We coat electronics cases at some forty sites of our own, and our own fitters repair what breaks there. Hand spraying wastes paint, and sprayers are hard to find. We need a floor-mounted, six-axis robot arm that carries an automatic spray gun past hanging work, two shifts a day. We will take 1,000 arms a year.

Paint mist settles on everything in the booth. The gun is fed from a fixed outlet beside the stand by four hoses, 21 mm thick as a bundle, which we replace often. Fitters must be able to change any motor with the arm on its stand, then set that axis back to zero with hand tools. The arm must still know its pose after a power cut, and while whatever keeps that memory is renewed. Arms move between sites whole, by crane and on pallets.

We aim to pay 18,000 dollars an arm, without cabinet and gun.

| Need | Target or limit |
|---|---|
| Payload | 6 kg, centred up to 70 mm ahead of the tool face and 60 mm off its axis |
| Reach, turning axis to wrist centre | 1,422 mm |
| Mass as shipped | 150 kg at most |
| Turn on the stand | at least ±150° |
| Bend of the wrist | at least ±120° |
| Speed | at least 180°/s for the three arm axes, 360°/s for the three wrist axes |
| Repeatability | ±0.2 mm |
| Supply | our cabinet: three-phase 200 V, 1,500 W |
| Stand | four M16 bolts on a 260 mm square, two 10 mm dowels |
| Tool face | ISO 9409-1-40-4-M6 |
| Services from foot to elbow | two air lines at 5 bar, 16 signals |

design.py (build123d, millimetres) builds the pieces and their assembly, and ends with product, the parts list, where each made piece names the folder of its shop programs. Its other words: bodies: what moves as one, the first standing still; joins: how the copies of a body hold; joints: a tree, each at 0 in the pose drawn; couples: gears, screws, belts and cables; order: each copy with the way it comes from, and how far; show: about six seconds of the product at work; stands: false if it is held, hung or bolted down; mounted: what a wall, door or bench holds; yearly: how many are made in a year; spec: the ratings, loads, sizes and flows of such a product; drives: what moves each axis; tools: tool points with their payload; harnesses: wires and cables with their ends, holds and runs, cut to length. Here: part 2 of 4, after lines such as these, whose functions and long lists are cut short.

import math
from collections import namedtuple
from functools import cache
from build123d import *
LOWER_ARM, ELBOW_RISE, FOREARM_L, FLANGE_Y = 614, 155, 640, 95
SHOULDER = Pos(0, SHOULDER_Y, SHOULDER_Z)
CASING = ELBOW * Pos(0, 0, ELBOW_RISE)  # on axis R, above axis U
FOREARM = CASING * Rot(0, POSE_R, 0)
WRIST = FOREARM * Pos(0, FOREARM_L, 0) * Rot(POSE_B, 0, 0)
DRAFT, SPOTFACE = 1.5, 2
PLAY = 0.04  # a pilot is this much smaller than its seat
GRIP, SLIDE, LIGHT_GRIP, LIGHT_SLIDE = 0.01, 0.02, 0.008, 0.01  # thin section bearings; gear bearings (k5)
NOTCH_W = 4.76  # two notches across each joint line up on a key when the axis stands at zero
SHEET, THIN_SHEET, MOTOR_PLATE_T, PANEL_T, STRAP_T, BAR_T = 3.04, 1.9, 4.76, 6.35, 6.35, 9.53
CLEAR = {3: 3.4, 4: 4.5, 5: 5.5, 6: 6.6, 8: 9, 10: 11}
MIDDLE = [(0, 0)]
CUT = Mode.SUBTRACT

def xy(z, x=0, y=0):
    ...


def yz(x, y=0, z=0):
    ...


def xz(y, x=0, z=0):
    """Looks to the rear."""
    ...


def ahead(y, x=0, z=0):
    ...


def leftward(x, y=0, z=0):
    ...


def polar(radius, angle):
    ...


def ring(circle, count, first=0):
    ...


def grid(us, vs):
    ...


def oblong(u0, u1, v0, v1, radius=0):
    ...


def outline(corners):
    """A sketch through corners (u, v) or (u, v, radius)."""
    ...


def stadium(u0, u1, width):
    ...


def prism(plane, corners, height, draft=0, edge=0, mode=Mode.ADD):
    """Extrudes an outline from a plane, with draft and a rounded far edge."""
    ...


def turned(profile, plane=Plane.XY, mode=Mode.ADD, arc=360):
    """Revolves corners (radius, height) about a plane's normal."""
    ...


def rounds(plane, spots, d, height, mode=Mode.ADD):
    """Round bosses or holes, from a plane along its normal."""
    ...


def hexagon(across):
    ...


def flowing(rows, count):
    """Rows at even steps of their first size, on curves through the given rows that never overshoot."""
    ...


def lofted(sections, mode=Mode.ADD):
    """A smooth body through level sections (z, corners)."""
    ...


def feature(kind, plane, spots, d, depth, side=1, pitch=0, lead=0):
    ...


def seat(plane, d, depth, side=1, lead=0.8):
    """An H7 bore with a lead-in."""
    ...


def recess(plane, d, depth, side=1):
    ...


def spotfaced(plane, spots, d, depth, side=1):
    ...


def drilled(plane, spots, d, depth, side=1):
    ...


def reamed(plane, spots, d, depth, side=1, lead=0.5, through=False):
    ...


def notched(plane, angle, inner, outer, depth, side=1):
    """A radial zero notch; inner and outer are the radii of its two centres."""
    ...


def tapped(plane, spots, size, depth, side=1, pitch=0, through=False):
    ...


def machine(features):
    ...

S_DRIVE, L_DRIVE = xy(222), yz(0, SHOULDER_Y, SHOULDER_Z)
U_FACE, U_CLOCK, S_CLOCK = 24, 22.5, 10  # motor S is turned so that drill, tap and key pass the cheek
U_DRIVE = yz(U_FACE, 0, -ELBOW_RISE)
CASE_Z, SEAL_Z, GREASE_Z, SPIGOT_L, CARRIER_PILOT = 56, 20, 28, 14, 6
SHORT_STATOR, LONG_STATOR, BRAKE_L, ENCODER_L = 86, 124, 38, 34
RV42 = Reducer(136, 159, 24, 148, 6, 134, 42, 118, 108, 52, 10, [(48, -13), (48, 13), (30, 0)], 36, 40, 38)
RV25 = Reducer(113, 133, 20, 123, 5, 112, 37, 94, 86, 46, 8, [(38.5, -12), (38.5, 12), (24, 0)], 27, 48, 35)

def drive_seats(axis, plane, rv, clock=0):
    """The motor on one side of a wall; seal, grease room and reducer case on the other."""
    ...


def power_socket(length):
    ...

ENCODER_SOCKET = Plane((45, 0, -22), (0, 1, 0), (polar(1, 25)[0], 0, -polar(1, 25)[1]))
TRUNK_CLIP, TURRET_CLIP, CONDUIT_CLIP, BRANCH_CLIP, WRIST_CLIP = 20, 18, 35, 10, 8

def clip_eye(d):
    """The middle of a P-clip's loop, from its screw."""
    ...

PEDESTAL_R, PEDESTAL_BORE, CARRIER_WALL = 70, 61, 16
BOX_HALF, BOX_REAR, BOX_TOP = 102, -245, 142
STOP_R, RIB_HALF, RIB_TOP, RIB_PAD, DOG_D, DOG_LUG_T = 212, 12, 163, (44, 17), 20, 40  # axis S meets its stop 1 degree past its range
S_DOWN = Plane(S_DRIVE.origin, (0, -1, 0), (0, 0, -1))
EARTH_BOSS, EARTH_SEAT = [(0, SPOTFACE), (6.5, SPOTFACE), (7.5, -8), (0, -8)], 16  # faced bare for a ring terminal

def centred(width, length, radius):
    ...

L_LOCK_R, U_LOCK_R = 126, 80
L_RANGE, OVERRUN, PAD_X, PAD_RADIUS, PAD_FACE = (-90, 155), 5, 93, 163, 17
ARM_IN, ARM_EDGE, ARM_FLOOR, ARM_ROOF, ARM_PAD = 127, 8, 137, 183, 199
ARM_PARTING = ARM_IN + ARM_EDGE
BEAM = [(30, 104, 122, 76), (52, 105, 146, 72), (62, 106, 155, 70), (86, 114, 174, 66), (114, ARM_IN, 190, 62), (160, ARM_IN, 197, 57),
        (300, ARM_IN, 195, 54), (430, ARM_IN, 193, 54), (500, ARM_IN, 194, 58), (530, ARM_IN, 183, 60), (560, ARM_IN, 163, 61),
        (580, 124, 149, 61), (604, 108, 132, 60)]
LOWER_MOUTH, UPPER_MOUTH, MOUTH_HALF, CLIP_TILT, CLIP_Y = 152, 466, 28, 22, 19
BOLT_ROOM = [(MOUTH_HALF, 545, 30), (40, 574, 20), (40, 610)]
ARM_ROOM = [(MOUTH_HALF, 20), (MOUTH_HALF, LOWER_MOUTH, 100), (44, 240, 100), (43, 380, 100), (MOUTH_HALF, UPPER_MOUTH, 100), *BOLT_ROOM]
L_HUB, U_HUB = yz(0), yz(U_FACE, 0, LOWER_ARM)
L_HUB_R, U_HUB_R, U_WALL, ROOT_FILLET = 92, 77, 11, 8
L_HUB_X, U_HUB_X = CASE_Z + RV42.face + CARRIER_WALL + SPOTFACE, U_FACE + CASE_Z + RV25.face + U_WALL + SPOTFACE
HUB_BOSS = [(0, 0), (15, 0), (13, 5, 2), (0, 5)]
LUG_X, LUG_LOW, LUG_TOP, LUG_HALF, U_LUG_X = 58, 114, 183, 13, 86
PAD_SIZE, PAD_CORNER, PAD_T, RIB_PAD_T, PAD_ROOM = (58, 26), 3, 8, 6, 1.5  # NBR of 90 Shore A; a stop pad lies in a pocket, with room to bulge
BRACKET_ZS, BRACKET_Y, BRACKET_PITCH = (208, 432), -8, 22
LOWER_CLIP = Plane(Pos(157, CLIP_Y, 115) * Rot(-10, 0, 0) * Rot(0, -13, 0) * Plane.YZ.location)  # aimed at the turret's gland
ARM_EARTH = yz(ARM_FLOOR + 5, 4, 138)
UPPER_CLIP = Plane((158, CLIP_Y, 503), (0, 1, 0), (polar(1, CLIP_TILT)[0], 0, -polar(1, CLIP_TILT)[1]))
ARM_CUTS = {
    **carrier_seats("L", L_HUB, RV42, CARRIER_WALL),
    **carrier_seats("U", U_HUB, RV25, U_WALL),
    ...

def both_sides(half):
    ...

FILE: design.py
def beam_section(z, inner, outer, half):
    lean = (outer - inner) * math.tan(math.radians(2 * DRAFT))
    return z, [(inner, -half, ARM_EDGE), (outer, lean - half, 10), (outer, half - lean, 10), (inner, half, ARM_EDGE)]


def hub_cup(plane, rv, radius, wall, edge):
    """The cup that covers a reducer."""
    rim, floor = CASE_Z + 2, CASE_Z + rv.face - CARRIER_PILOT
    face = floor + CARRIER_PILOT + wall + SPOTFACE
    turned([(0, rim), (radius - 1.5, rim, 2), (radius, face, edge), (0, face)], plane)
    turned([(0, rim), (rv.flange / 2 + 3, rim), (rv.flange / 2 + 1.8, floor, 4), (0, floor)], plane, CUT)


@cache
def arm_skin():
    with BuildPart() as skin:
        hub_cup(L_HUB, RV42, L_HUB_R, CARRIER_WALL, 6)
        lofted([beam_section(*row) for row in flowing(BEAM, 42)])
        fillet(skin.edges(Select.NEW), ROOT_FILLET)
        hub_cup(U_HUB, RV25, U_HUB_R, U_WALL, 4)
        turned(HUB_BOSS, yz(U_HUB_X, 0, LOWER_ARM))
        prism(yz(ARM_PARTING), oblong(-LUG_HALF, LUG_HALF, LUG_LOW - 2, LUG_TOP, 3), LUG_X - ARM_PARTING, edge=2)  # stop lug
        prism(yz(ARM_PARTING, 0, LOWER_ARM), oblong(-LUG_HALF, LUG_HALF, -U_LOCK_R - 14, 9 - U_LOCK_R, 5), U_LUG_X - ARM_PARTING, DRAFT, 2)  # lock lug of axis U
        for side in (1, -1):
            prism(Plane(pad_place(side)), centred(*(size + 2 * PAD_ROOM for size in PAD_SIZE), PAD_CORNER + PAD_ROOM), PAD_T, mode=CUT)
        prism(yz(ARM_PARTING), oblong(2 - LUG_HALF, LUG_HALF - 2, L_HUB_R - 7, LUG_LOW + 8), LUG_X + 16 - ARM_PARTING, DRAFT, 2)
        for z in BRACKET_ZS:
            prism(yz(ARM_ROOF + 2, 0, z), oblong(-32, 4, -21, 21, 5), ARM_PAD - ARM_ROOF - 2, 3)
    return skin.part


@cache
def arm_rooms():
    with BuildPart() as rooms:
        prism(yz(ARM_FLOOR), both_sides(ARM_ROOM), ARM_ROOF - ARM_FLOOR, edge=5)
        prism(yz(ARM_FLOOR + 8), both_sides([(MOUTH_HALF, 20), (MOUTH_HALF, LOWER_MOUTH, MOUTH_HALF - 2)]), 70)
        prism(yz(ARM_FLOOR + 8), both_sides([(MOUTH_HALF, UPPER_MOUTH, MOUTH_HALF - 2), *BOLT_ROOM]), 70)
        turned([(0, L_HUB_X), (60, L_HUB_X, 4), (80, ARM_FLOOR + 28), (0, ARM_FLOOR + 28)], L_HUB)
        rounds(yz(U_HUB_X, 0, LOWER_ARM), MIDDLE, 2 * U_HUB_R - 10, -10, CUT)
        turned(HUB_BOSS, yz(U_HUB_X, 0, LOWER_ARM), CUT)
        for clip in (LOWER_CLIP, UPPER_CLIP):
            prism(clip, oblong(-54, 16, -10, 10, 3), -36, mode=CUT)  # a bridge across the channel
        turned(EARTH_BOSS, ARM_EARTH, CUT)
    return rooms.part


def make_lower_arm():
    with BuildPart() as arm:
        add(arm_skin())
        add(arm_rooms(), mode=CUT)
        machine(ARM_CUTS)
    return arm.part


def pad_place(side):
    """The floor of a pocket in the stop lug."""
    return Pos(PAD_X, side * (PAD_FACE - PAD_T), PAD_RADIUS) * Rot(-90 * side, 0, 0)


def rib_pad_place(side):
    """On a flank of the base's stop rib."""
    return Pos(side * RIB_HALF, 1 - STOP_R, BOX_TOP) * Rot(0, -side * DRAFT, 0) * Plane((0, 0, 10), (0, 1, 0), (side, 0, 0)).location


def make_pad(size, thickness):
    with BuildPart() as pad:
        with BuildSketch():
            RectangleRounded(*size, PAD_CORNER)
        extrude(amount=thickness)
    return pad.part


def make_stop_pad():
    return make_pad(PAD_SIZE, PAD_T)


def make_rib_pad():
    return make_pad(RIB_PAD, RIB_PAD_T)


BRACKET_W, BRACKET_TOE, BRACKET_HEEL, BRACKET_H, ELBOW_BRACKET_H, TIE_HOLE, BRACKET_BEND, THIN_BEND = 40, 9, 22, 24, 62, (8, 9), 6, 2


def angle_section(toe, heel, height, t, radius):
    return [(toe, 0), (-heel, 0, radius + t), (-heel, height), (t - heel, height), (t - heel, t, radius), (toe, t)]


def bracket_cuts(height):
    return {"screw holes": drilled(xy(SHEET), grid((0,), (-BRACKET_PITCH / 2, BRACKET_PITCH / 2)), CLEAR[5], SHEET),
            "tie hole": drilled(yz(-BRACKET_HEEL), [(0, height - TIE_HOLE[1])], TIE_HOLE[0], SHEET, -1)}


def make_tie_bracket(height):
    with BuildPart() as bracket:
        prism(xz(BRACKET_W / 2), angle_section(BRACKET_TOE, BRACKET_HEEL, height, SHEET, BRACKET_BEND), BRACKET_W)
        machine(bracket_cuts(height))
    return bracket.part


def make_hose_bracket():
    return make_tie_bracket(BRACKET_H)


def make_elbow_bracket():
    return make_tie_bracket(ELBOW_BRACKET_H)


# ================================================================ elbow housing, about axis R
RING_R, BARREL_R, CASING_REAR, CASING_FRONT, BULKHEAD = 88, 74, 72, 150, 134
LOBE_X, LOBE_HALF, HOOD_X = -97, 55, 140
JUNCTION = oblong(CASING_REAR + 2, CASING_FRONT - 2, -70, 52, 10)  # the junction box, at its root
JUNCTION_OPENING = oblong(85, 137, -58, 40, 13)
HOOD_OUTLINE, HOOD_T, HOOD_H = oblong(77, 145, -67, 49, 8), 6, 30
HOOD_SPOTS, GLAND_SPOT = grid((83, 139), (-61, 43)), (111, -31)
WEB = [(20, -82), (76, -62, 10), (146, -50), (146, -76, 20), (82, -180)]
CAP_SPOTS = [polar(59, a) for a in (-100, -35, 35, 100)] + grid((-88,), (-46, 46))
LEDGE_Y, CAST_LEDGE_Y, LEDGE_STOCK = 95, 96.5, 2  # the roll motor's plate lies on two milled pads
PULLEY_TEETH, ROLL_TEETH, ROLL_CENTRES = 30, 48, 53.3  # HTD 3M, belt of 225
ROLL_PLATE_SPOTS = grid((-14, 14), (-39, 39))
U_INLET = Plane(U_DRIVE.offset(34).from_local_coords(polar(RING_R + 2, -56)), (1, 0, 0), (0, *polar(1, -56)))
TOP_PAD, TOP_Z, EYE_SPOT = oblong(30, 70, 78, 108, 6), 64, (54, 92)
EYE_SEAT_D = 26  # bears the whole collar of a DIN 580 M10 eye bolt
TOP_BRACKET = Plane((102, 118, 54), (*polar(1, -51), 0), (0, 0, 1))
STAY = Plane((0, CAST_LEDGE_Y, 42), (0, 0, 1), (0, -1, 0))
STAY_PITCH = 12

CASING_CUTS = {
    **drive_seats("U", U_DRIVE, RV25, U_CLOCK),
    "roll reducer seat": seat(ahead(CASING_FRONT), 74, CASING_FRONT - BULKHEAD),
    "roll reducer screws": tapped(ahead(CASING_FRONT), ring(84, 12), 3, 9),
    "nose screws": tapped(ahead(CASING_FRONT), ring(132, 6, 30), 5, 11.5),
    "cap screws": tapped(xz(CASING_REAR), CAP_SPOTS, 4, 9),
    **{f"{name} motor pad": feature("slot", xz(LEDGE_Y - LEDGE_STOCK, -ROLL_CENTRES), grid((21, -21), (v,)), 12.7, LEDGE_STOCK)
       for name, (_, v) in zip(("lower", "upper"), ROLL_PLATE_SPOTS)},
    "U notch": notched(U_DRIVE.offset(CASE_Z), 0, U_HUB_R - 5, RING_R + 4, 4),
    "U lock hole": drilled(U_DRIVE.offset(CASE_Z), [(0, -U_LOCK_R)], 8.4, CASE_Z),
    "motor plate screws": tapped(xz(LEDGE_Y, -ROLL_CENTRES), ROLL_PLATE_SPOTS, 4, 8.5),
    "stay screws": tapped(STAY, grid((0,), (-STAY_PITCH / 2, STAY_PITCH / 2)), 4, 9.5),
    "hood screws": tapped(yz(HOOD_X), HOOD_SPOTS, 4, 12),
    "bracket screws": tapped(TOP_BRACKET, grid((0,), (-BRACKET_PITCH / 2, BRACKET_PITCH / 2)), 5, 12),
    "eye bolt seat": spotfaced(xy(TOP_Z), [EYE_SPOT], EYE_SEAT_D, SPOTFACE),
    "eye bolt": tapped(xy(TOP_Z - SPOTFACE), [EYE_SPOT], 10, 19),
    "grease inlet": tapped(U_INLET, MIDDLE, 6, 8),
    "grease way": drilled(U_INLET, MIDDLE, 5, 41),
    "cable gland": tapped(xy(-BARREL_R - 2, -6, 92), MIDDLE, 16, 26, -1, pitch=1.5, through=True)}


def lobed(radius, reach, half, corner, lean=0):
    """A circle round axis R with a lobe to the left for the roll motor."""
    with BuildSketch() as sketch:
        Circle(radius)
        add(outline([(0, -half - lean), (0, half + lean), (reach, half, corner), (reach, -half, corner)]))
        fillet([v for v in sketch.vertices() if v.X < 0 and abs(math.hypot(v.X, v.Y) - radius) < 0.01], 8)
    return sketch.sketch


@cache
def casing_skin():
    with BuildPart() as skin:
        prism(xz(CASING_FRONT), lobed(BARREL_R, LOBE_X, LOBE_HALF, 11, 3), CASING_FRONT - CASING_REAR)
        prism(yz(40), JUNCTION, HOOD_X - 40, 1.2)
        prism(yz(U_FACE + 6), WEB, 46, DRAFT, 5)
        turned([(0, 0), (RING_R + 1.5, 0, 5), (RING_R, CASE_Z), (0, CASE_Z)], U_DRIVE)
        rounds(U_INLET, MIDDLE, 14, -6)
        prism(xy(TOP_Z), TOP_PAD, -18)
        prism(TOP_BRACKET, oblong(-14, 11, -21, 21, 5), -8)
        rounds(xy(-BARREL_R - 2, -6, 92), MIDDLE, 26, 8)
    return skin.part


@cache
def casing_rooms():
    with BuildPart() as rooms:
        prism(xz(CAST_LEDGE_Y), lobed(52, -88, 47, 14), CAST_LEDGE_Y - CASING_REAR + 5)
        for _, v in ROLL_PLATE_SPOTS[:2]:
            prism(xz(CAST_LEDGE_Y, -ROLL_CENTRES, v), stadium(-17, 17, 10), CAST_LEDGE_Y - LEDGE_Y + LEDGE_STOCK, mode=CUT)
        prism(xz(CAST_LEDGE_Y), [(-88, -32, 10), (-26, -32, 4), (-22, -52, 8), (50, -52, 12), (50, 34, 8), (-88, 32, 10)], CAST_LEDGE_Y - BULKHEAD, edge=3)
        rounds(xz(BULKHEAD), MIDDLE, 78, 12)
        prism(yz(HOOD_X + 5), JUNCTION_OPENING, 72 - HOOD_X - 5)
        prism(yz(76), oblong(87, 131, -44, 33, 8), -50)
        prism(yz(U_FACE + 15), [(88, -40), (134, -40), (134, -74, 8), (96, -134, 4), (62, -88, 4), (88, -74, 6)], 28, edge=3)
    return rooms.part


def make_elbow_housing():
    with BuildPart() as casing:
        add(casing_skin())
        add(casing_rooms(), mode=CUT)
        machine(CASING_CUTS)
    return casing.part


CAP_R, CAP_L, CAP_LOBE_L, CAP_FLANGE, COVER_WALL = 52, 127, 78, 5, 3.5
CAP_CUTS = {"screw holes": drilled(Plane.XY, CAP_SPOTS, CLEAR[4], CAP_FLANGE, -1)}


def cap_lobes(wall):
    with BuildPart() as lobes:
        turned([(0, 0), (CAP_R - wall, 0), (CAP_R - 3 - wall, CAP_L - 5 - wall, 17 - wall), (12, CAP_L - wall, 80), (0, CAP_L - wall)])
        prism(Plane.XY, oblong(wall - 93, -10, wall - 40, 40 - wall, 18 - wall), CAP_LOBE_L - wall, DRAFT, 10 - wall)
    return lobes.part


def cap_outline():
    return lobed(66, LOBE_X + 1, LOBE_HALF - 1, 10)


def cap_skin():
    with BuildPart() as skin:
        prism(Plane.XY, cap_outline(), CAP_FLANGE, 3)
        add(cap_lobes(0))
    return skin.part


def make_rear_cap():
    with BuildPart() as cap:
        add(cap_skin())
        add(cap_lobes(COVER_WALL), mode=CUT)
        machine(CAP_CUTS)
    return cap.part


HOOD = CASING * yz(HOOD_X).location
HOOD_CUTS = {
    "screw holes": drilled(Plane.XY, HOOD_SPOTS, CLEAR[4], HOOD_T, -1),
    "conduit gland": tapped(xy(HOOD_H), [GLAND_SPOT], 36, 8, pitch=1.5, through=True),
    "user socket": tapped(xy(HOOD_T), [(100, 22)], 20, HOOD_T, pitch=1, through=True),
    "air unions": tapped(xy(HOOD_T), [(127, 10), (125, 28)], 12, HOOD_T, pitch=1, through=True)}


def hood_skin():
    with BuildPart() as skin:
        prism(Plane.XY, HOOD_OUTLINE, HOOD_T, 3, 1)
        prism(xy(0, *GLAND_SPOT), oblong(-31, 31, -31, 31, 22), HOOD_H, 6, 5)
    return skin.part


def hood_rooms():
    with BuildPart() as rooms:
        prism(xy(0, *GLAND_SPOT), oblong(-25, 25, -25, 25, 17), HOOD_H - 8, 6, 3)
    return rooms.part


def make_junction_cover():
    with BuildPart() as hood:
        add(hood_skin())
        add(hood_rooms(), mode=CUT)
        machine(HOOD_CUTS)
    return hood.part


def make_gland(thread, bore, across, height):
    with BuildPart() as gland:
        rounds(Plane.XY, MIDDLE, thread, -8)
        prism(Plane.XY, hexagon(across), 4)
        turned([(0, 4), (across / 2 - 0.5, 4), (across / 2 - 0.5, height, 1.5), (0, height)])
        rounds(xy(-8), MIDDLE, min(bore, thread - 6), 10, CUT)
        rounds(xy(2), MIDDLE, bore, height, CUT)
    return gland.part


def make_eye_bolt():
    with BuildPart() as bolt:  # DIN 580 M10: 230 kg along its axis, 170 kg inclined
        turned([(0, -17), (5, -17), (5, 0), (12.5, 0), (12.5, 4), (9, 8), (0, 8)])
        with Locations(Pos(0, 0, 22.6) * Rot(90, 0, 0)):
            Torus(17.5, 5)
    return bolt.part


STAY_W, STAY_TOE, STAY_H, STAY_CLIP_Z, STAY_TIE = 22, 6, 98, 90, (4, (-5, 5))
STAY_HEEL = STAY.origin.Z - clip_eye(WRIST_CLIP).Z


def make_cable_stay():
    """Holds the wrist's wires on axis R, behind the hollow reducer."""
    with BuildPart() as stay:
        prism(xz(STAY_W / 2), angle_section(STAY_TOE, STAY_HEEL, STAY_H, THIN_SHEET, THIN_BEND), STAY_W)
        rounds(Plane.XY, grid((0,), (-STAY_PITCH / 2, STAY_PITCH / 2)), CLEAR[4], THIN_SHEET, CUT)
        rounds(yz(-STAY_HEEL), grid(STAY_TIE[1], (STAY_CLIP_Z,)), STAY_TIE[0], THIN_SHEET, CUT)
    return stay.part


# ---------------------------------------------------------------- roll drive, along y from the housing's front
ROLL = CASING * ahead(CASING_FRONT).location
ROLL_OUTPUT_Z, ROLL_INPUT_Z, ROLL_FLANGE = 19, -31.5, (95, 8)
NOSE_L, ROLL_BEARING, ROLL_BEARING_Z, ROLL_SEAL_Z = 53, (80, 100, 10), 28, 40
ROLL_FLOOR, ROLL_END, ROOT_D, ROOT_T, ROOT_PILOT = 30, 65, 118, 10, 66
ROLL_KEY_R = ROOT_D / 2 + 2.5  # the zero key reaches over the shaft's flange, from the nose to a lug on the forearm
ROOT_SPOTS = [polar(52, a + b) for a in (0, 90, 180, 270) for b in (-15, 15)]
TUBE_D, TUBE_BORE, TUBE_SEAT, TUBE_REAR, TUBE_COLLAR, TUBE_SPOTS = 19, 16, 22, -50, (19.2, 4), ring(32, 2, 22.5)
NOSE_OUTSIDE = [(BARREL_R - 1, 0), (BARREL_R, 1), (BARREL_R, 30), (62, NOSE_L)]
NOSE_INSIDE = [(56, NOSE_L), (55, NOSE_L - 1), (55, ROLL_SEAL_Z), (50.5, ROLL_SEAL_Z), (50 - GRIP / 2, ROLL_SEAL_Z - 0.5), (50 - GRIP / 2, ROLL_BEARING_Z),
               (ROLL_FLANGE[0] / 2, ROLL_BEARING_Z), (ROLL_FLANGE[0] / 2, 0.5), (ROLL_FLANGE[0] / 2 + 0.5, 0)]
NOSE_CUTS = {"counterbores": spotfaced(xy(NOSE_L), ring(132, 6, 30), 9.5, NOSE_L - 20), "screw holes": drilled(xy(20), ring(132, 6, 30), CLEAR[5], 20),
             "R notch": notched(xy(NOSE_L), 0, ROLL_KEY_R, BARREL_R - 2, 12)}
# The reducer's bearing locates the shaft, which slides in the nose's bearing; its shoulder stands 1 mm clear of the inner ring.
ROLL_SHAFT_OUTSIDE = [(39.5, ROLL_OUTPUT_Z), (40 - SLIDE / 2, ROLL_OUTPUT_Z + 0.5), (40 - SLIDE / 2, ROLL_BEARING_Z + 11), (43.5, ROLL_BEARING_Z + 11),
                      (45, ROLL_SEAL_Z + 2), (45, ROLL_END - ROOT_T, 1),
                      (ROOT_D / 2 - 0.5, ROLL_END - ROOT_T), (ROOT_D / 2, ROLL_END - ROOT_T + 0.5), (ROOT_D / 2, ROLL_END)]
ROLL_SHAFT_CUP = [(ROOT_PILOT / 2 + 0.5, ROLL_END), (ROOT_PILOT / 2, ROLL_END - 0.5), (ROOT_PILOT / 2, ROLL_FLOOR), (TUBE_SEAT / 2 + 0.5, ROLL_FLOOR),
                  (TUBE_SEAT / 2, ROLL_FLOOR - 0.5)]
ROLL_SHAFT_RELIEF = [(TUBE_SEAT / 2, ROLL_OUTPUT_Z + 2), (14, ROLL_OUTPUT_Z + 2), (14, ROLL_OUTPUT_Z)]  # its own bearing centres the shaft
ROLL_SHAFT_CUTS = {"output screws": drilled(xy(ROLL_OUTPUT_Z), ring(46, 8), CLEAR[4], ROLL_FLOOR - ROLL_OUTPUT_Z, -1),
                   "forearm screws": tapped(xy(ROLL_END), ROOT_SPOTS, 5, ROOT_T, through=True),
                   "tube screws": tapped(xy(ROLL_FLOOR), TUBE_SPOTS, 3, ROLL_FLOOR - ROLL_OUTPUT_Z, through=True)}
TUBE_OUTSIDE = [(TUBE_D / 2 - 0.4, TUBE_REAR), (TUBE_D / 2, TUBE_REAR + 0.4), (TUBE_D / 2, ROLL_OUTPUT_Z + 2), (TUBE_SEAT / 2 - 0.4, ROLL_OUTPUT_Z + 2),
                (TUBE_SEAT / 2 - 0.1, ROLL_OUTPUT_Z + 3), (TUBE_SEAT / 2 - 0.1, ROLL_FLOOR), (TUBE_COLLAR[0], ROLL_FLOOR), (TUBE_COLLAR[0], ROLL_FLOOR + TUBE_COLLAR[1])]
TUBE_CUTS = {"screw holes": drilled(xy(ROLL_FLOOR + TUBE_COLLAR[1]), TUBE_SPOTS, CLEAR[3], TUBE_COLLAR[1])}
TUBE_INSIDE = [(TUBE_BORE / 2 + 2, ROLL_FLOOR + TUBE_COLLAR[1]), (TUBE_BORE / 2, ROLL_FLOOR + 1), (TUBE_BORE / 2, TUBE_REAR + 1), (TUBE_BORE / 2 + 0.5, TUBE_REAR)]


def make_turned(profile, cuts=None):
    with BuildPart() as part:
        turned(profile)
        machine(cuts or {})
    return part.part


def make_elbow_nose():
    return make_turned(NOSE_OUTSIDE + NOSE_INSIDE, NOSE_CUTS)


def make_roll_shaft():
    return make_turned(ROLL_SHAFT_OUTSIDE + ROLL_SHAFT_CUP + ROLL_SHAFT_RELIEF, ROLL_SHAFT_CUTS)


def make_cable_tube():
    return make_turned(TUBE_OUTSIDE + TUBE_INSIDE, TUBE_CUTS)


def make_roll_reducer_housing():
    with BuildPart() as housing:
        body, rim, t = 37 - PLAY / 2, (ROLL_FLANGE[0] - PLAY) / 2, ROLL_FLANGE[1]
        turned([(17.05, -25.5), (body - 0.5, -25.5), (body, -25), (body, 0), (rim, 0), (rim, t), (body, t), (body, 18), (31.05, 18), (31.05, 13),
                (34, 10), (31.05, 7), (31.05, 2), (27, 2), (27, -18), (17.05, -18)])
        rounds(Plane.XY, ring(84, 12), 3.5, t, CUT)
    return housing.part


def make_roll_reducer_output():
    with BuildPart() as output:
        r = 31 - PLAY / 2
        turned([(13.05, 3), (25.5, 3), (25.5, -16), (26.5, -16), (26.5, 3), (r, 3), (r, 7.05), (33.9, 10), (r, 12.95), (r, ROLL_OUTPUT_Z - 0.5),
                (r - 0.5, ROLL_OUTPUT_Z), (13.05, ROLL_OUTPUT_Z)])
        rounds(xy(ROLL_OUTPUT_Z), ring(46, 8), 4, -6, CUT)
    return output.part


def make_roll_reducer_input():
    with BuildPart() as shaft:
        turned([(10.5, ROLL_INPUT_Z), (17, ROLL_INPUT_Z), (17, -17.9), (20, -17.9), (20, -16), (25.2, -16), (25.2, -8), (15, -8), (15, 2.9), (13, 2.9), (13, 20), (10.5, 20)])
        rounds(xy(ROLL_INPUT_Z), ring(27.5, 6), 3, 4.5, CUT)
    return shaft.part


# ---------------------------------------------------------------- small servos and belts
SMALL_W, SMALL_L, SMALL_FLANGE, SMALL_PILOT, SMALL_CIRCLE = 60, 82, 6, 50, 70
SMALL_STATOR, SMALL_BRAKE, SMALL_SHAFT, FLAT_R = 38, 24, (8, 24.5), 3.5
BELT_PITCH, BELT_W, PULLEY_HUB, PULLEY_RIM, PULLEY_FACE, PULLEY_Z = 3, 9, 7.5, 1.2, 10.3, 4.5
BELT_Z = PULLEY_Z + PULLEY_HUB + PULLEY_RIM + PULLEY_FACE / 2  # from the motor's face
SMALL_POWER, SMALL_SIGNAL = Vector(-SMALL_W / 2, -6, -52), Vector(-SMALL_W / 2, -6, -71)  # mouths of its sockets
ROLL_MOTOR = CASING * ahead(LEDGE_Y - MOTOR_PLATE_T, -ROLL_CENTRES).location
ROLL_PLATE, WRIST_PLATE = oblong(-31, 31, -45, 45, 13), oblong(-45, 45, -32, 32, 5)
WRIST_PLATE_SPOTS, SLOT_TRAVEL = grid((-38, 38), (-24, 24)), 3
MOTOR_PLATE_CUTS = {"motor screws": tapped(Plane.XY, ring(SMALL_CIRCLE, 4, 45), 4, MOTOR_PLATE_T, -1, through=True)}


def make_small_stator():
    with BuildPart() as stator:
        half = SMALL_W / 2
        prism(Plane.XY, oblong(-half, half, -half, half, 6), -SMALL_FLANGE)
        rounds(Plane.XY, MIDDLE, SMALL_PILOT - 0.2, 2.5)
        prism(xy(-SMALL_FLANGE), small_motor_section(), SMALL_FLANGE - SMALL_STATOR)
        rounds(xy(-8), MIDDLE, 31, 12 - SMALL_STATOR, CUT)
        rounds(Plane.XY, ring(SMALL_CIRCLE, 4, 45), CLEAR[4], -SMALL_FLANGE, CUT)
        Hole(SMALL_SHAFT[0] / 2 + 0.03)
    return stator.part


def small_motor_section():
    return [(*p, 3) for p in ring(SMALL_W / math.cos(math.pi / 8), 8, 22.5)]


def small_socket(mouth, width, height, depth):
    prism(yz(*mouth), oblong(-width / 2, width / 2, -height / 2, height / 2), depth, mode=CUT)


def make_small_brake():
    with BuildPart() as brake:
        prism(xy(-SMALL_STATOR), small_motor_section(), -SMALL_BRAKE, edge=0.5)
        Hole(SMALL_SHAFT[0] / 2 + 0.3)
        small_socket(SMALL_POWER, 10.2, 7.2, 6.2)  # Micro-Fit 2x3
    return brake.part


def make_small_encoder():
    with BuildPart() as encoder:
        front = xy(-SMALL_STATOR - SMALL_BRAKE)
        prism(front, small_motor_section(), SMALL_STATOR + SMALL_BRAKE - SMALL_L, edge=2)
        rounds(front, MIDDLE, SMALL_SHAFT[0] + 0.6, -10, CUT)
        small_socket(SMALL_SIGNAL, 10.4, 4.5, 3.2)  # JST GH 7
    return encoder.part

def make_small_rotor():
    with BuildPart() as rotor:
        r, end, tail = SMALL_SHAFT[0] / 2, SMALL_SHAFT[1], -SMALL_STATOR - SMALL_BRAKE - 8
        turned([(0, end), (r - 0.4, end), (r, end - 0.4), (r, -8.1), (15, -8.1), (15, 4.1 - SMALL_STATOR), (r, 4.1 - SMALL_STATOR), (r, tail), (0, tail)])
        prism(yz(FLAT_R), oblong(-r, r, PULLEY_Z, end), 1, mode=CUT)
    return rotor.part


def make_motor_plate(corners, spots):
    with BuildPart() as plate:
        prism(Plane.XY, corners, MOTOR_PLATE_T)
        with BuildSketch():
            Circle(SMALL_PILOT / 2)
            with Locations(*spots):
                SlotCenterToCenter(SLOT_TRAVEL, 4.8)
        extrude(amount=MOTOR_PLATE_T, mode=CUT)
        machine(MOTOR_PLATE_CUTS)
    return plate.part


def make_roll_motor_plate():
    return make_motor_plate(ROLL_PLATE, ROLL_PLATE_SPOTS)


def make_wrist_motor_plate():
    return make_motor_plate(WRIST_PLATE, WRIST_PLATE_SPOTS)


def pulley_radius(teeth):
    return teeth * BELT_PITCH / (2 * math.pi) - 0.38


def toothed_rim(z, teeth):
    radius = pulley_radius(teeth)
    with BuildSketch() as wheel:
        Circle(radius)
        with PolarLocations(radius, teeth):
            SlotOverall(2.56, 1.9, mode=CUT)
    rounds(xy(z), MIDDLE, 2 * radius + 4, PULLEY_RIM)
    prism(xy(z + PULLEY_RIM), wheel.sketch, PULLEY_FACE)
    rounds(xy(z + PULLEY_RIM + PULLEY_FACE), MIDDLE, 2 * radius + 4, PULLEY_RIM)


def make_pulley():
    with BuildPart() as pulley:
        rounds(Plane.XY, MIDDLE, 20, PULLEY_HUB)
        toothed_rim(PULLEY_HUB, PULLEY_TEETH)
        Hole(SMALL_SHAFT[0] / 2)
        for plane in (yz, ahead):
            rounds(plane(0, 0, PULLEY_HUB / 2), MIDDLE, 4, 10, CUT)
    return pulley.part


ROLL_PULLEY_Z = LEDGE_Y - MOTOR_PLATE_T + PULLEY_Z + PULLEY_HUB - CASING_FRONT


def make_roll_pulley():
    with BuildPart() as pulley:
        toothed_rim(ROLL_PULLEY_Z, ROLL_TEETH)
        rounds(xy(ROLL_PULLEY_Z), MIDDLE, 40, ROLL_INPUT_Z + 3 - ROLL_PULLEY_Z)
        rounds(xy(ROLL_INPUT_Z), MIDDLE, 34 + PLAY, 3, CUT)
        rounds(xy(ROLL_PULLEY_Z), MIDDLE, 21, 20, CUT)
        rounds(xy(ROLL_PULLEY_Z), ring(27.5, 6), CLEAR[3], 20, CUT)
    return pulley.part


def make_belt(centres, far_teeth=PULLEY_TEETH):
    """The back of an HTD 3M belt, from a motor's pulley along x; its teeth are left off"""
    with BuildPart() as belt:
        for grow, mode in ((1.2, Mode.ADD), (0, CUT)):
            near, far = pulley_radius(PULLEY_TEETH) + grow, pulley_radius(far_teeth) + grow
            angle = math.degrees(math.acos((near - far) / centres))
            (a, b), (c, d) = polar(near, angle), polar(far, angle)
            with BuildSketch(xy(BELT_Z - BELT_W / 2)):
                with BuildLine():
                    ThreePointArc((a, b), (-near, 0), (a, -b))
                    Line((a, -b), (centres + c, -d))
                    ThreePointArc((centres + c, -d), (centres + far, 0), (centres + c, d))
                    Line((centres + c, d), (a, b))
                make_face()
            extrude(amount=BELT_W, mode=mode)
    return belt.part


# ================================================================ forearm
FOREARM_ROOT = CASING_FRONT + ROLL_END
ROOT_HUB_R, ROOT_HUB_L = 45, 6  # the root flange is faced under its screws' heads, as far in as this hub
TUBE_R, SIDE_X, FORK_X, BODY_Y, BODY_H, CROTCH_Y = 39, 46, 35, 328, 88, 537
BEND_CENTRES, TURN_CENTRES = 150, 255  # belts of 390 and 600
BEND_MOTOR_Y, TURN_MOTOR_Y = FOREARM_L - BEND_CENTRES, FOREARM_L - TURN_CENTRES
BEND_MOTOR, TURN_MOTOR = FOREARM * yz(SIDE_X, BEND_MOTOR_Y).location, FOREARM * leftward(-SIDE_X, TURN_MOTOR_Y).location
COVER_SPOTS, COVER_H = grid((334, 437, 585), (-38, 38)), 30
# Flat strain wave units of size 17: 62 across, 26.5 long, eight M5 on a 27 circle in the output. That of axis B has a flange and an input shaft.
UNIT_D, UNIT_BODY, UNIT_L, UNIT_PILOT, UNIT_SPOTS, OUTPUT_D, OUTPUT_SPOTS = 62, 22, 26.5, 42, ring(56, 10, 18), 38, ring(27, 8, 22.5)
UNIT_FLANGE_D, UNIT_FLANGE, UNIT_FLANGE_SPOTS = 77, 4, ring(69.5, 8, 22.5)
GENERATOR_CAM = [(20.7, 3), (20.7, 8), (8, 8)]
BEND_UNIT_X, FORK_BOSS_X, FORK_BOSS_R = SIDE_X + UNIT_FLANGE, 28.5, 38
# The unit's bearing locates the wrist. The support bearing's outer ring floats in a plain bore, behind a lip seal.
SUPPORT_X, SUPPORT, BEND_SEAL_X, BEND_SEAL = 38, (50, 65, 7), 30.5, (49.9, 65, 7)
RIGHT_WINDOWS = [oblong(BEND_MOTOR_Y - 33, BEND_MOTOR_Y + 33, -31, 31, 5), oblong(312, 436, -30, 30, 12)]
LEFT_WINDOWS = [oblong(TURN_MOTOR_Y - 33, TURN_MOTOR_Y + 33, -31, 31, 5), oblong(431, 518, -30, 30, 12)]
FOREARM_CLIP = Plane((-clip_eye(WRIST_CLIP).Z, 322, -clip_eye(WRIST_CLIP).X), (0, 0, 1), (1, 0, 0))
CLIP_BOSS, CLIP_BOSS_T = [(-8, -8, 5), (22, -8, 6), (30, -16), (28, 16), (20, 8, 6), (-8, 8, 5)], 20  # flares into the wall that feeds it
PAD_SPOTS, PAD_Z = grid((-30, 30), (528,)), 54
BEND_KEY_R, KEY_FLANK, KEY_LUG_HALF = BODY_H / 2 + 2.5, 5, 8  # the zero key of axis B passes a lug on the left cheek, into the wrist's neck

FOREARM_CUTS = {
    "root screws": drilled(xz(FOREARM_ROOT), ROOT_SPOTS, CLEAR[5], ROOT_T),
    "R notch": notched(xz(FOREARM_ROOT), 0, ROLL_KEY_R, ROLL_KEY_R + KEY_FLANK + 4, ROOT_T + 0.5),
    "B notch": notched(leftward(-SIDE_X, FOREARM_L), 0, BEND_KEY_R, BEND_KEY_R + KEY_FLANK + 4, SIDE_X - FORK_X + 0.5),
    "bend unit seat": seat(yz(SIDE_X, FOREARM_L), UNIT_D, SIDE_X - FORK_BOSS_X + 1, lead=0.5),
    "bend unit screws": tapped(yz(SIDE_X, FOREARM_L), UNIT_FLANGE_SPOTS, 3, 9),
    "support seat": seat(leftward(-SIDE_X, FOREARM_L), SUPPORT[1] + SLIDE, SIDE_X - BEND_SEAL_X),
    "seal shoulder": recess(leftward(-BEND_SEAL_X, FOREARM_L), UNIT_D + 0.6, BEND_SEAL_X - FORK_BOSS_X + 1),
    "bend plate screws": tapped(yz(SIDE_X, BEND_MOTOR_Y), WRIST_PLATE_SPOTS, 4, 10),
    "turn plate screws": tapped(leftward(-SIDE_X, TURN_MOTOR_Y), WRIST_PLATE_SPOTS, 4, 10),
    "right cover screws": tapped(yz(SIDE_X), COVER_SPOTS, 4, 10),
    "left cover screws": tapped(leftward(-SIDE_X), COVER_SPOTS, 4, 10),
    "clip screw": tapped(FOREARM_CLIP, MIDDLE, 6, 12),
    "equipment holes": tapped(xy(PAD_Z), PAD_SPOTS, 6, 10)}


@cache
def forearm_skin():
    with BuildPart() as skin:
        crown = BODY_H + 2 * SIDE_X * math.tan(math.radians(2 * DRAFT))
        for side in (1, -1):
            prism(Plane.YZ, stadium(BODY_Y, FOREARM_L, crown), side * SIDE_X, 2 * DRAFT)
        pilot = (ROOT_PILOT - PLAY) / 2
        turned([(0, -4), (pilot - 0.5, -4), (pilot, -3.5), (pilot, 0), (ROOT_D / 2, 0), (ROOT_D / 2, ROOT_T), (ROOT_HUB_R, ROOT_T), (ROOT_HUB_R, ROOT_T + ROOT_HUB_L),
                (TUBE_R, ROOT_T + 14, 20), (TUBE_R - 1, BODY_Y - FOREARM_ROOT), (0, BODY_Y - FOREARM_ROOT)], ahead(FOREARM_ROOT))
        rounds(xy(PAD_Z), PAD_SPOTS, 16, -14)
        for plane, radius, height in ((xz(FOREARM_ROOT + ROOT_T), ROLL_KEY_R, ROOT_T - 1.5), (leftward(-FORK_X, FOREARM_L), BEND_KEY_R, SIDE_X - FORK_X)):
            prism(plane, oblong(radius - 8, radius + KEY_FLANK, -KEY_LUG_HALF, KEY_LUG_HALF, 2), height)
    return skin.part


@cache
def forearm_rooms():
    with BuildPart() as rooms:
        prism(yz(-38), [(300, -38, 22), (BEND_MOTOR_Y + 34, -38, 12), (BEND_MOTOR_Y + 34, 38, 12), (300, 38, 22)], 76)
        fillet(rooms.faces().filter_by(Axis.X).edges(), 7)
        turned([(0, -10), (28, -10), (28, ROOT_T), (32, ROOT_T + 14), (31, 100), (0, 100)], ahead(FOREARM_ROOT))
        for side, windows in ((1, RIGHT_WINDOWS), (-1, LEFT_WINDOWS)):
            for window in windows:
                prism(yz(side * 30), window, side * (SIDE_X - 25))
            rounds(yz(side * SIDE_X), COVER_SPOTS[:4], 11, -side * 17, CUT)
        prism(FOREARM_CLIP, CLIP_BOSS, -CLIP_BOSS_T, mode=CUT)
        prism(xy(-60), oblong(-FORK_X, FORK_X, CROTCH_Y, FOREARM_L + 70, 6), 120)
        for plane in (yz, leftward):
            turned([(0, FORK_BOSS_X), (FORK_BOSS_R, FORK_BOSS_X, 1.5), (FORK_BOSS_R + 0.5, FORK_X), (0, FORK_X)], plane(0, FOREARM_L), CUT)
    return rooms.part


def make_forearm():
    with BuildPart() as forearm:
        add(forearm_skin())
        add(forearm_rooms(), mode=CUT)
        machine(FOREARM_CUTS)
    return forearm.part


COVER_SEAT = 4
COVER_CUTS = {"screw holes": drilled(Plane.XY, COVER_SPOTS, CLEAR[4], COVER_SEAT, -1), "screw seats": spotfaced(xy(COVER_SEAT + 1), COVER_SPOTS, 8.5, 1)}


def cover_rooms():
    with BuildPart() as rooms:
        prism(Plane.XY, stadium(BODY_Y, FOREARM_L, BODY_H - 2 * COVER_WALL), COVER_H - COVER_WALL, 4, 11 - COVER_WALL)
        for u, v in COVER_SPOTS:
            turned([(0, 0), (8.5, 0), (10.5, COVER_H), (0, COVER_H)], xy(0, u, v), CUT)
    return rooms.part


def cover_skin():
    with BuildPart() as skin:
        prism(Plane.XY, stadium(BODY_Y, FOREARM_L, BODY_H), COVER_H, 4, 11)
        for u, v in COVER_SPOTS:  # scallops for the screws' heads
            prism(Plane((u, v, COVER_H), (0, v, 0), (0, 0, 1)), stadium(0, 12, 13), COVER_SEAT + 1 - COVER_H, 3, mode=CUT)
    return skin.part


def make_belt_cover():
    with BuildPart() as cover:
        add(cover_skin())
        add(cover_rooms(), mode=CUT)
        machine(COVER_CUTS)
    return cover.part


# ================================================================ wrist, about the point where B and T cross
WRIST_R, WRIST_HALF, NECK_R, NECK_FLOOR = 35, FORK_BOSS_X - 2, 33, 33
TOOL_T = 16
TURN_UNIT_Y = FLANGE_Y - TOOL_T - UNIT_L
SLEEVE_IN, SLEEVE_OUT, SLEEVE_BORE, GEAR_BEARING, GEAR_SEAL_Z = 23, 46, 16, (8, 19, 6), 31
Sleeve = namedtuple("Sleeve", "pilot face end spots")
TURN_SLEEVE, CROSS_SLEEVE = Sleeve(27, NECK_FLOOR, SLEEVE_OUT, ring(33.5, 4, 45)), Sleeve(37, WRIST_HALF, SLEEVE_OUT + 0.5, ring(43.5, 6, 30))
MITRE_TEETH, GEAR_FRONT, GEAR_SCREW_Z = 24, 9.5, 18
BEND_UNIT = FOREARM * leftward(BEND_UNIT_X, FOREARM_L).location
BEND_OUTPUT = WRIST * leftward(BEND_UNIT_X).location
TURN_UNIT = WRIST * ahead(TURN_UNIT_Y).location
CROSS_SHAFT, TURN_SHAFT = WRIST * leftward(0).location, WRIST * ahead(0).location
HALF_TOOTH = Rot(0, 0, 180 / MITRE_TEETH)
OUTPUT_X, OUTPUT_WALL = BEND_UNIT_X - UNIT_L, 5
GEAR_INLET, GEAR_OUTLET = (Plane((0, *polar(WRIST_R + 1, angle)), (1, 0, 0), (0, *polar(1, angle))) for angle in (135, 225))  # the mitre gears run in grease

# Eight M5 at 5 kN, with a friction of 0.12, hold 65 N m on axis B.
WRIST_CUTS = {
    "output seat": seat(yz(WRIST_HALF), OUTPUT_D, WRIST_HALF - OUTPUT_X, lead=0.5),
    "output screws": drilled(yz(OUTPUT_X), OUTPUT_SPOTS, CLEAR[5], OUTPUT_WALL),
    "cross sleeve seat": seat(leftward(-WRIST_HALF), CROSS_SLEEVE.pilot, WRIST_HALF + OUTPUT_X - OUTPUT_WALL, lead=0.5),
    "datum hole": reamed(leftward(OUTPUT_X - OUTPUT_WALL), MIDDLE, 10, WRIST_HALF + 3 - OUTPUT_X + OUTPUT_WALL, lead=0, through=True),  # carries axis B from one side to the other
    "cross sleeve screws": tapped(leftward(-WRIST_HALF), CROSS_SLEEVE.spots, 3, 11),
    "turn unit seat": seat(ahead(TURN_UNIT_Y), UNIT_PILOT, TURN_UNIT_Y - NECK_FLOOR, lead=0.5),
    "turn sleeve seat": seat(ahead(NECK_FLOOR), TURN_SLEEVE.pilot, NECK_FLOOR - 10, lead=0.5),
    "turn sleeve screws": tapped(ahead(NECK_FLOOR), TURN_SLEEVE.spots, 3, 8),
    "turn unit screws": tapped(ahead(TURN_UNIT_Y), UNIT_SPOTS, 3, 6.5),
    "B notch": notched(ahead(TURN_UNIT_Y), 180, NECK_R - 4.5, NECK_R + 4, 12),
    "grease inlet": tapped(GEAR_INLET, MIDDLE, 6, 8),
    "grease way": drilled(GEAR_INLET, MIDDLE, 5, 21),
    "grease outlet": tapped(GEAR_OUTLET, MIDDLE, 10, 19, pitch=1, through=True)}


def wrist_skin():
    with BuildPart() as skin:
        turned([(0, -WRIST_HALF), (WRIST_R, -WRIST_HALF, 3), (WRIST_R, WRIST_HALF, 3), (0, WRIST_HALF)], Plane.YZ)
        waist, collar = WRIST_HALF - 0.5, FORK_BOSS_R + 2
        turned([(0, 0), (waist, 0), (waist, collar, 2), (NECK_R, collar + 2, 2), (NECK_R, TURN_UNIT_Y), (0, TURN_UNIT_Y)], ahead(0))
        rounds(GEAR_INLET, MIDDLE, 12, -4)
        rounds(GEAR_OUTLET, MIDDLE, 18, -4)
    return skin.part


def make_wrist_body():
    with BuildPart() as wrist:
        add(wrist_skin())
        machine(WRIST_CUTS)
    return wrist.part


def make_wrist_unit_housing(shaft_way, input_end, spots):
    with BuildPart() as housing:
        body, bore = (UNIT_D - PLAY) / 2, OUTPUT_D / 2 + 0.03
        turned([(shaft_way, 0), *input_end, (body, UNIT_BODY - 0.5), (body - 0.5, UNIT_BODY), (bore, UNIT_BODY), (bore, 20), (bore + 2.5, 17.5), (bore, 15),
                (bore, 14), (21.7, 14), (21.7, 2), (shaft_way, 2)])
        rounds(Plane.XY, spots, CLEAR[3], UNIT_BODY, CUT)
    return housing.part


def make_bend_unit_housing():
    return make_wrist_unit_housing(4.03, [(UNIT_FLANGE_D / 2, 0), (UNIT_FLANGE_D / 2, UNIT_FLANGE), ((UNIT_D - PLAY) / 2, UNIT_FLANGE)], UNIT_FLANGE_SPOTS)


def make_turn_unit_housing():
    pilot = (UNIT_PILOT - PLAY) / 2
    return make_wrist_unit_housing(GENERATOR_HUB / 2 + 0.5, [(8, 0), (8, -2), (pilot, -2), (pilot, 0), ((UNIT_D - PLAY) / 2, 0)], UNIT_SPOTS)


def make_wrist_unit_output(middle):
    """The flexspline's cup, and the inner ring of the crossed roller bearing."""
    with BuildPart() as output:
        r = (OUTPUT_D - PLAY) / 2
        turned([*middle, (21, 12), (21, 2.5), (21.6, 2.5), (21.6, 13.5), (r, 13.5), (r, 15.03), (r + 2.47, 17.5), (r, 19.97),
                (r, UNIT_L - 0.5), (r - 0.5, UNIT_L)])
        rounds(xy(UNIT_L), OUTPUT_SPOTS, 5, -8, CUT)
    return output.part


def make_bend_unit_output():
    return make_wrist_unit_output([(0, UNIT_L), (0, 20), (5, 20), (5, 12)])


def make_turn_unit_output():
    """Open in the middle for the generator's screw; the tool flange shuts it."""
    return make_wrist_unit_output(grid((GENERATOR_HUB / 2 + 0.75,), (UNIT_L, 12)))


def make_bend_wave_generator():
    """With a stub shaft for its pulley."""
    with BuildPart() as generator:
        turned([(0, 2.1), (12, 2.1), (12, 3), *GENERATOR_CAM, (8, 11.9), (0, 11.9)])
        end = BEND_UNIT_X - SIDE_X - SMALL_SHAFT[1]
        rounds(xy(3), MIDDLE, SMALL_SHAFT[0], end - 3)
        rounds(xy(11), MIDDLE, 10 - PLAY, 8)
        prism(yz(FLAT_R), oblong(-4, 4, end, -0.5), 1, mode=CUT)
    return generator.part


def make_turn_wave_generator():
    """With a hub that is clamped against the gear shaft's collar, over its flat."""
    with BuildPart() as generator:
        hub, start, end = GENERATOR_HUB / 2, COLLAR_END - TURN_UNIT_Y, GENERATOR_END - TURN_UNIT_Y
        turned([(0, start), (hub, start), (hub, 3), *GENERATOR_CAM, (8, 11), (hub, 11), (hub, end), (0, end)])
        rounds(xy(start), MIDDLE, SMALL_SHAFT[0] + 0.02, 1.5, CUT)
        with BuildSketch(xy(start)):
            Circle(SMALL_SHAFT[0] / 2 + 0.01)
            with Locations((FLAT_R + 1.02, 0)):
                Rectangle(2, 8, mode=CUT)
        extrude(amount=end - start, mode=CUT)
    return generator.part


def sleeve_pilot(sleeve):
    r = (sleeve.pilot - SLIDE) / 2
    return [(r - 0.4, SLEEVE_IN), (r, SLEEVE_IN + 0.4), (r, sleeve.face)]


TURN_SLEEVE_OUTSIDE = [*sleeve_pilot(TURN_SLEEVE), (19.7, NECK_FLOOR), (20, NECK_FLOOR + 0.3), (20, TURN_SLEEVE.end)]
SEAL_TRACK = [(BEND_SEAL[0] / 2, WRIST_HALF + 1.5), (BEND_SEAL[0] / 2, SUPPORT_X - 0.5)]
SUPPORT_SEAT = [((SUPPORT[0] + GRIP) / 2, SUPPORT_X), ((SUPPORT[0] + GRIP) / 2, SUPPORT_X + SUPPORT[2])]
CROSS_SLEEVE_OUTSIDE = [*sleeve_pilot(CROSS_SLEEVE), (BEND_SEAL[0] / 2 - 0.6, WRIST_HALF), *SEAL_TRACK, *SUPPORT_SEAT, (26.5, SUPPORT_X + SUPPORT[2]), (26.5, CROSS_SLEEVE.end)]


def bearing_pocket(mouth):
    r = (GEAR_BEARING[1] + LIGHT_SLIDE) / 2
    way, start = (1, SLEEVE_IN) if mouth == SLEEVE_IN else (-1, SLEEVE_OUT)
    floor = start + way * GEAR_BEARING[2]
    return [(r + 0.3, mouth), (r, mouth + 0.3 * way), (r, floor), (SLEEVE_BORE / 2 + 0.3, floor), (SLEEVE_BORE / 2, floor + 0.6 * way)]


def sleeve_cuts(sleeve):
    return {"screw holes": drilled(xy(sleeve.end), sleeve.spots, CLEAR[3], sleeve.end - sleeve.face)}


SHAFT_END, COLLAR_END = SIDE_X + SMALL_SHAFT[1], SIDE_X + PULLEY_Z
JOURNAL_R = (GEAR_BEARING[0] + LIGHT_GRIP) / 2
GEAR_SHAFT = [(3.6, GEAR_FRONT), (JOURNAL_R, GEAR_FRONT + 0.4), (JOURNAL_R, SLEEVE_OUT), (5.25, SLEEVE_OUT), (5.25, COLLAR_END),
              (4, COLLAR_END), (4, SHAFT_END - 0.4), (3.6, SHAFT_END)]
SHAFT_FLATS = [(GEAR_FRONT, GEAR_SCREW_Z + 3.5), (COLLAR_END + 1, SHAFT_END)]
# An M4 of class 12.9 clamps the wave generator of axis T with 5.5 kN: friction at the collar alone holds 3 N m, three times the motor's peak.
GENERATOR_HUB, GENERATOR_END, GENERATOR_WASHER = 12, SHAFT_END + 0.5, (4.3, 12, 1.6)
GEAR_SHAFT_CUTS = {"generator screw": tapped(xy(SHAFT_END), MIDDLE, 4, 9.5)}


def make_sleeve(sleeve, outside):
    return make_turned(outside + bearing_pocket(sleeve.end) + bearing_pocket(SLEEVE_IN)[::-1], sleeve_cuts(sleeve))


def make_bearing_sleeve():
    return make_sleeve(TURN_SLEEVE, TURN_SLEEVE_OUTSIDE)


def make_cross_sleeve():
    """Carries the cross shaft inside, and the seal and support bearing of axis B outside."""
    return make_sleeve(CROSS_SLEEVE, CROSS_SLEEVE_OUTSIDE)


def make_gear_shaft():
    with BuildPart() as shaft:
        turned([(0, GEAR_FRONT), *GEAR_SHAFT, (0, SHAFT_END)])
        for start, end in SHAFT_FLATS:
            prism(yz(FLAT_R), oblong(-4, 4, start, end), 1, mode=CUT)
        machine(GEAR_SHAFT_CUTS)
    return shaft.part


def make_mitre_gear():
    """Module 1; the tip of its pitch cone is the origin."""
    with BuildPart() as gear:
        r = MITRE_TEETH / 2
        turned([(4, GEAR_FRONT), (7, GEAR_FRONT), (8.7, 7.8), (r + 0.7, r - 0.7), (r - 1.6, r + 1.6), (9, r + 1.6), (9, SLEEVE_IN - 0.5),
                (5.25, SLEEVE_IN - 0.5), (5.25, SLEEVE_IN), (4, SLEEVE_IN)])
        gap = both_sides([(0.48, -1.25), (0.66, -0.6), (0.85, 0), (1.1, 0.6), (1.45, 1.25)])
        ends = [Plane((r * k, 0, r * k), (0, 1, 0), (-1, 0, -1)) * outline([(u * k, v * k) for u, v in gap]).face() for k in (0.6, 1.05)]
        space = loft(ends, mode=Mode.PRIVATE)
        add([Rot(0, 0, 360 * k / MITRE_TEETH) * space for k in range(MITRE_TEETH)], mode=CUT)
        rounds(yz(0, 0, GEAR_SCREW_Z), MIDDLE, 4, 9, CUT)
    return gear.part


WRIST_NOSE_END = UNIT_BODY + 2.5
WRIST_NOSE_OUTSIDE = [(NECK_R, 0.5), (NECK_R, WRIST_NOSE_END - 1), (NECK_R - 1, WRIST_NOSE_END)]
WRIST_NOSE_INSIDE = [(24, WRIST_NOSE_END), (24, UNIT_BODY), (UNIT_D / 2, UNIT_BODY), (UNIT_D / 2, 1), (UNIT_D / 2 + 0.4, 0.5)]
WRIST_NOSE_CUTS = {"screw holes": drilled(xy(WRIST_NOSE_END), UNIT_SPOTS, CLEAR[3], WRIST_NOSE_END - UNIT_BODY),
                   "T notch": notched(xy(WRIST_NOSE_END), 180, 21, NECK_R + 4, 2.7)}


def make_wrist_nose():
    return make_turned(WRIST_NOSE_OUTSIDE + WRIST_NOSE_INSIDE, WRIST_NOSE_CUTS)


# ---------------------------------------------------------------- tool flange ISO 9409-1-40-4-M6, bracket and gun
TOOL_D, TOOL_BORE, TOOL_BORE_L, TOOL_CIRCLE, SPIGOT_H, DOWEL_D, DOWEL_L = 50, 25, 6, 40, 12, 6, 12
TOOL_SPOTS, DOWEL_SPOT = ring(TOOL_CIRCLE, 4, 45), [(TOOL_CIRCLE / 2, 0)]
SPIGOT_R = (TOOL_D - SLIDE) / 2  # the spigot is h8, the bore and the dowel's hole are H7, and the dowel's shank is m6
FLANGE_OUTSIDE = [(23.5, -TOOL_T - 3), (23.5, -SPIGOT_H), (SPIGOT_R, -SPIGOT_H), (SPIGOT_R, -0.5), (SPIGOT_R - 0.5, 0)]
FLANGE_BORE = [(TOOL_BORE / 2 + 0.5, 0), (TOOL_BORE / 2, -0.5), (TOOL_BORE / 2, -TOOL_BORE_L), (0, -TOOL_BORE_L)]
FLANGE_PILOT = [(0, -TOOL_T), (OUTPUT_D / 2, -TOOL_T), (OUTPUT_D / 2, -TOOL_T - 2.7), (OUTPUT_D / 2 + 0.3, -TOOL_T - 3)]
# Four M5 of class 12.9 at 10 kN, with a friction of 0.12, hold 65 N m. Their heads lie under the floor of the centring bore.
FLANGE_WALL = TOOL_T - TOOL_BORE_L - 5.2
FLANGE_CUTS = {"counterbores": spotfaced(Plane.XY, OUTPUT_SPOTS[1::2], 9, TOOL_T - FLANGE_WALL),
               "output screws": drilled(xy(FLANGE_WALL - TOOL_T), OUTPUT_SPOTS[1::2], CLEAR[5], FLANGE_WALL),
               "tool screws": tapped(Plane.XY, TOOL_SPOTS, 6, 9),
               "dowel hole": reamed(Plane.XY, DOWEL_SPOT, DOWEL_D, DOWEL_L / 2, lead=0.3),
               "T notch": feature("slot", yz(-TOOL_D / 2), grid((0,), (-TOOL_T - 7, -SPIGOT_H)), NOTCH_W, 4.5, -1)}  # takes the end of a key that lies in the nose's notch
# The bracket is long enough for the nozzle to pass the forearm at full bend, at any turn of axis T. Its pilot enters before the dowel,
# which is shut in between two blind holes. The gun's screws straddle its needle, and two unevenly set dowels keep its aim.
# The flange's dowel and the gun's rear one are diamond pins, with their lands across the line to the pilot or the round dowel.
ADAPTER_R, ADAPTER_T, ADAPTER_FLOOR, ADAPTER_RIM = 31, 46, 9, 8
GUN_SPOTS, GUN_DOWEL_SPOTS, GUN_DOWEL_D, GUN_DOWEL_L, GUN_DOWEL_OUT = grid((-10, 10), (0,)), grid((0,), (-24, 16)), 4, 10, 4
ADAPTER_OUTSIDE = [(ADAPTER_R - 0.5, -ADAPTER_RIM), (ADAPTER_R, 0.5 - ADAPTER_RIM), (ADAPTER_R, ADAPTER_T - 0.5), (ADAPTER_R - 0.5, ADAPTER_T)]
ADAPTER_PILOT = [(0, 0), (TOOL_D / 2, 0), (TOOL_D / 2, 1 - ADAPTER_RIM), (TOOL_D / 2 + 1, -ADAPTER_RIM)]
ADAPTER_CUTS = {"counterbores": spotfaced(xy(ADAPTER_T), TOOL_SPOTS, 11, ADAPTER_T - ADAPTER_FLOOR),
                "screw holes": drilled(xy(ADAPTER_FLOOR), TOOL_SPOTS, CLEAR[6], ADAPTER_FLOOR),
                "dowel hole": reamed(Plane.XY, DOWEL_SPOT, DOWEL_D + SLIDE, DOWEL_L / 2 + 0.5, -1, lead=1),
                "gun screws": tapped(xy(ADAPTER_T), GUN_SPOTS, 5, 11),
                "gun dowel holes": reamed(xy(ADAPTER_T), GUN_DOWEL_SPOTS, GUN_DOWEL_D - GRIP, GUN_DOWEL_L - GUN_DOWEL_OUT, lead=0.3)}
GUN_T, NOZZLE_Y = 30, -78
TONGUE_BEND = 25  # the hoses leave nearly along axis T, which so twists them and doesn't wind them round the wrist
MANIFOLD = Plane((6, 0, ADAPTER_T + GUN_T + 11), (0, 1, 0), (-polar(1, TONGUE_BEND)[1], 0, polar(1, TONGUE_BEND)[0]))
GUN_EARTH, LOCK_WASHER_T = yz(42, 0, ADAPTER_T + GUN_T / 2), 0.6  # the gun is bonded to the booth against static
GUN_PORTS = grid((-11, 11), (-6, 6))  # paint, atomising air, fan air, pilot air
# A stay on the gun's flank takes the weight and whip of the paint line off the fittings; its tongue lies along the hoses.
HOSE_STAY, HOSE_STAY_SPOTS = Plane((-17, 0, ADAPTER_T + 9), (0, 0, -1), (-1, 0, 0)), grid((0,), (-9, 9))
HOSE_STAY_W, HOSE_STAY_TOE, HOSE_STAY_HEEL, TONGUE_L, TONGUE_TIE = 32, 8, 58, 34, (5, (-7, 7), 24)


def make_tool_flange():
    return make_turned(FLANGE_OUTSIDE + FLANGE_BORE + FLANGE_PILOT, FLANGE_CUTS)


def make_gun_bracket():
    return make_turned([*ADAPTER_OUTSIDE, (0, ADAPTER_T), *ADAPTER_PILOT], ADAPTER_CUTS)


def tongue_plane():
    """The face that the paint line is tied to, from the stay's knee."""
    c, s = polar(1, TONGUE_BEND)
    return Plane((-HOSE_STAY_HEEL, 0, 0), (-c, 0, s), (-s, 0, -c))


def make_hose_stay():
    with BuildPart() as stay:
        tip, tip_back = (tongue_plane().from_local_coords((TONGUE_L, 0, z)) for z in (0, -SHEET))
        knee = SHEET * math.tan(math.radians(TONGUE_BEND / 2)) - HOSE_STAY_HEEL
        prism(xz(HOSE_STAY_W / 2), [(HOSE_STAY_TOE, 0), (-HOSE_STAY_HEEL, 0, BRACKET_BEND + SHEET), (tip.X, tip.Z), (tip_back.X, tip_back.Z),
                                    (knee, SHEET, BRACKET_BEND), (HOSE_STAY_TOE, SHEET)], HOSE_STAY_W)
        rounds(Plane.XY, HOSE_STAY_SPOTS, CLEAR[5], SHEET, CUT)
        rounds(tongue_plane(), grid(TONGUE_TIE[2:], TONGUE_TIE[1]), TONGUE_TIE[0], -SHEET, CUT)
    return stay.part


def make_spray_gun():
    with BuildPart() as gun:
        barrel = ahead(0, 0, ADAPTER_T + GUN_T / 2)
        prism(xy(ADAPTER_T), [(-17, -30, 3), (22, -30, 3), (42, -19, 3), (42, 22, 3), (-17, 22, 3)], GUN_T, edge=1.5)
        turned([(0, NOZZLE_Y), (3, NOZZLE_Y), (4, -74), (11, -73), (11, -68), (14.5, -67), (14.5, -52), (12, -52), (12, -28), (0, -28)], barrel)  # air cap
        for side in (1, -1):  # horns
            prism(xy(ADAPTER_T + GUN_T / 2 - 4), [(side * 5, -72), (side * 8, -83), (side * 11, -83), (side * 12, -69)], 8)
        turned([(0, 20), (14, 20), (14, 48, 2), (6, 48), (6, 54), (9, 54), (9, 66, 1.5), (0, 66)], barrel)  # piston and needle stop
        rounds(MANIFOLD, GUN_PORTS, 10, -21)
        rounds(GUN_EARTH, MIDDLE, 5, -9, CUT)
        rounds(HOSE_STAY, HOSE_STAY_SPOTS, 5, -8, CUT)
        rounds(xy(ADAPTER_T), GUN_DOWEL_SPOTS, GUN_DOWEL_D + SLIDE, 4.5, CUT)
        rounds(xy(ADAPTER_T), GUN_SPOTS, CLEAR[5], GUN_T, CUT)
        rounds(xy(ADAPTER_T + GUN_T), GUN_SPOTS, 9.5, -4, CUT)
    return gun.part


# ================================================================ places
S_AT, L_AT, U_AT, U_CARRIER = S_DOWN.location, L_DRIVE.location, CASING * U_DRIVE.location, SHOULDER * U_HUB.location
PINIONS = [S_AT, L_AT, U_CARRIER]
MOTORS, STATORS = [S_AT * Rot(0, 0, S_CLOCK), L_AT * Rot(0, 0, 180), U_AT * Rot(0, 0, U_CLOCK)], [SHORT_STATOR, LONG_STATOR, SHORT_STATOR]
BRAKES = [at * Pos(0, 0, -length) for at, length in zip(MOTORS, STATORS)]
ENCODERS = [at * Pos(0, 0, -BRAKE_L) * Rot(0, 0, turn) for at, turn in zip(BRAKES, (0, 0, -90))]
POWER_PLUGS = [at * power_socket(length).location * Rot(0, 0, turn) for at, length, turn in zip(MOTORS, STATORS, (0, 0, 180))]
ENCODER_PLUGS = [at * ENCODER_SOCKET.location * Rot(0, 0, turn) for at, turn in zip(ENCODERS, (20, 0, 70))]
CASES = [at * Pos(0, 0, CASE_Z) for at in (S_AT, L_AT, U_AT)]
SMALL_MOTORS = [ROLL_MOTOR * Rot(0, 0, 180), BEND_MOTOR, TURN_MOTOR]
GEAR_SHAFTS = [TURN_SHAFT, CROSS_SHAFT * HALF_TOOTH]
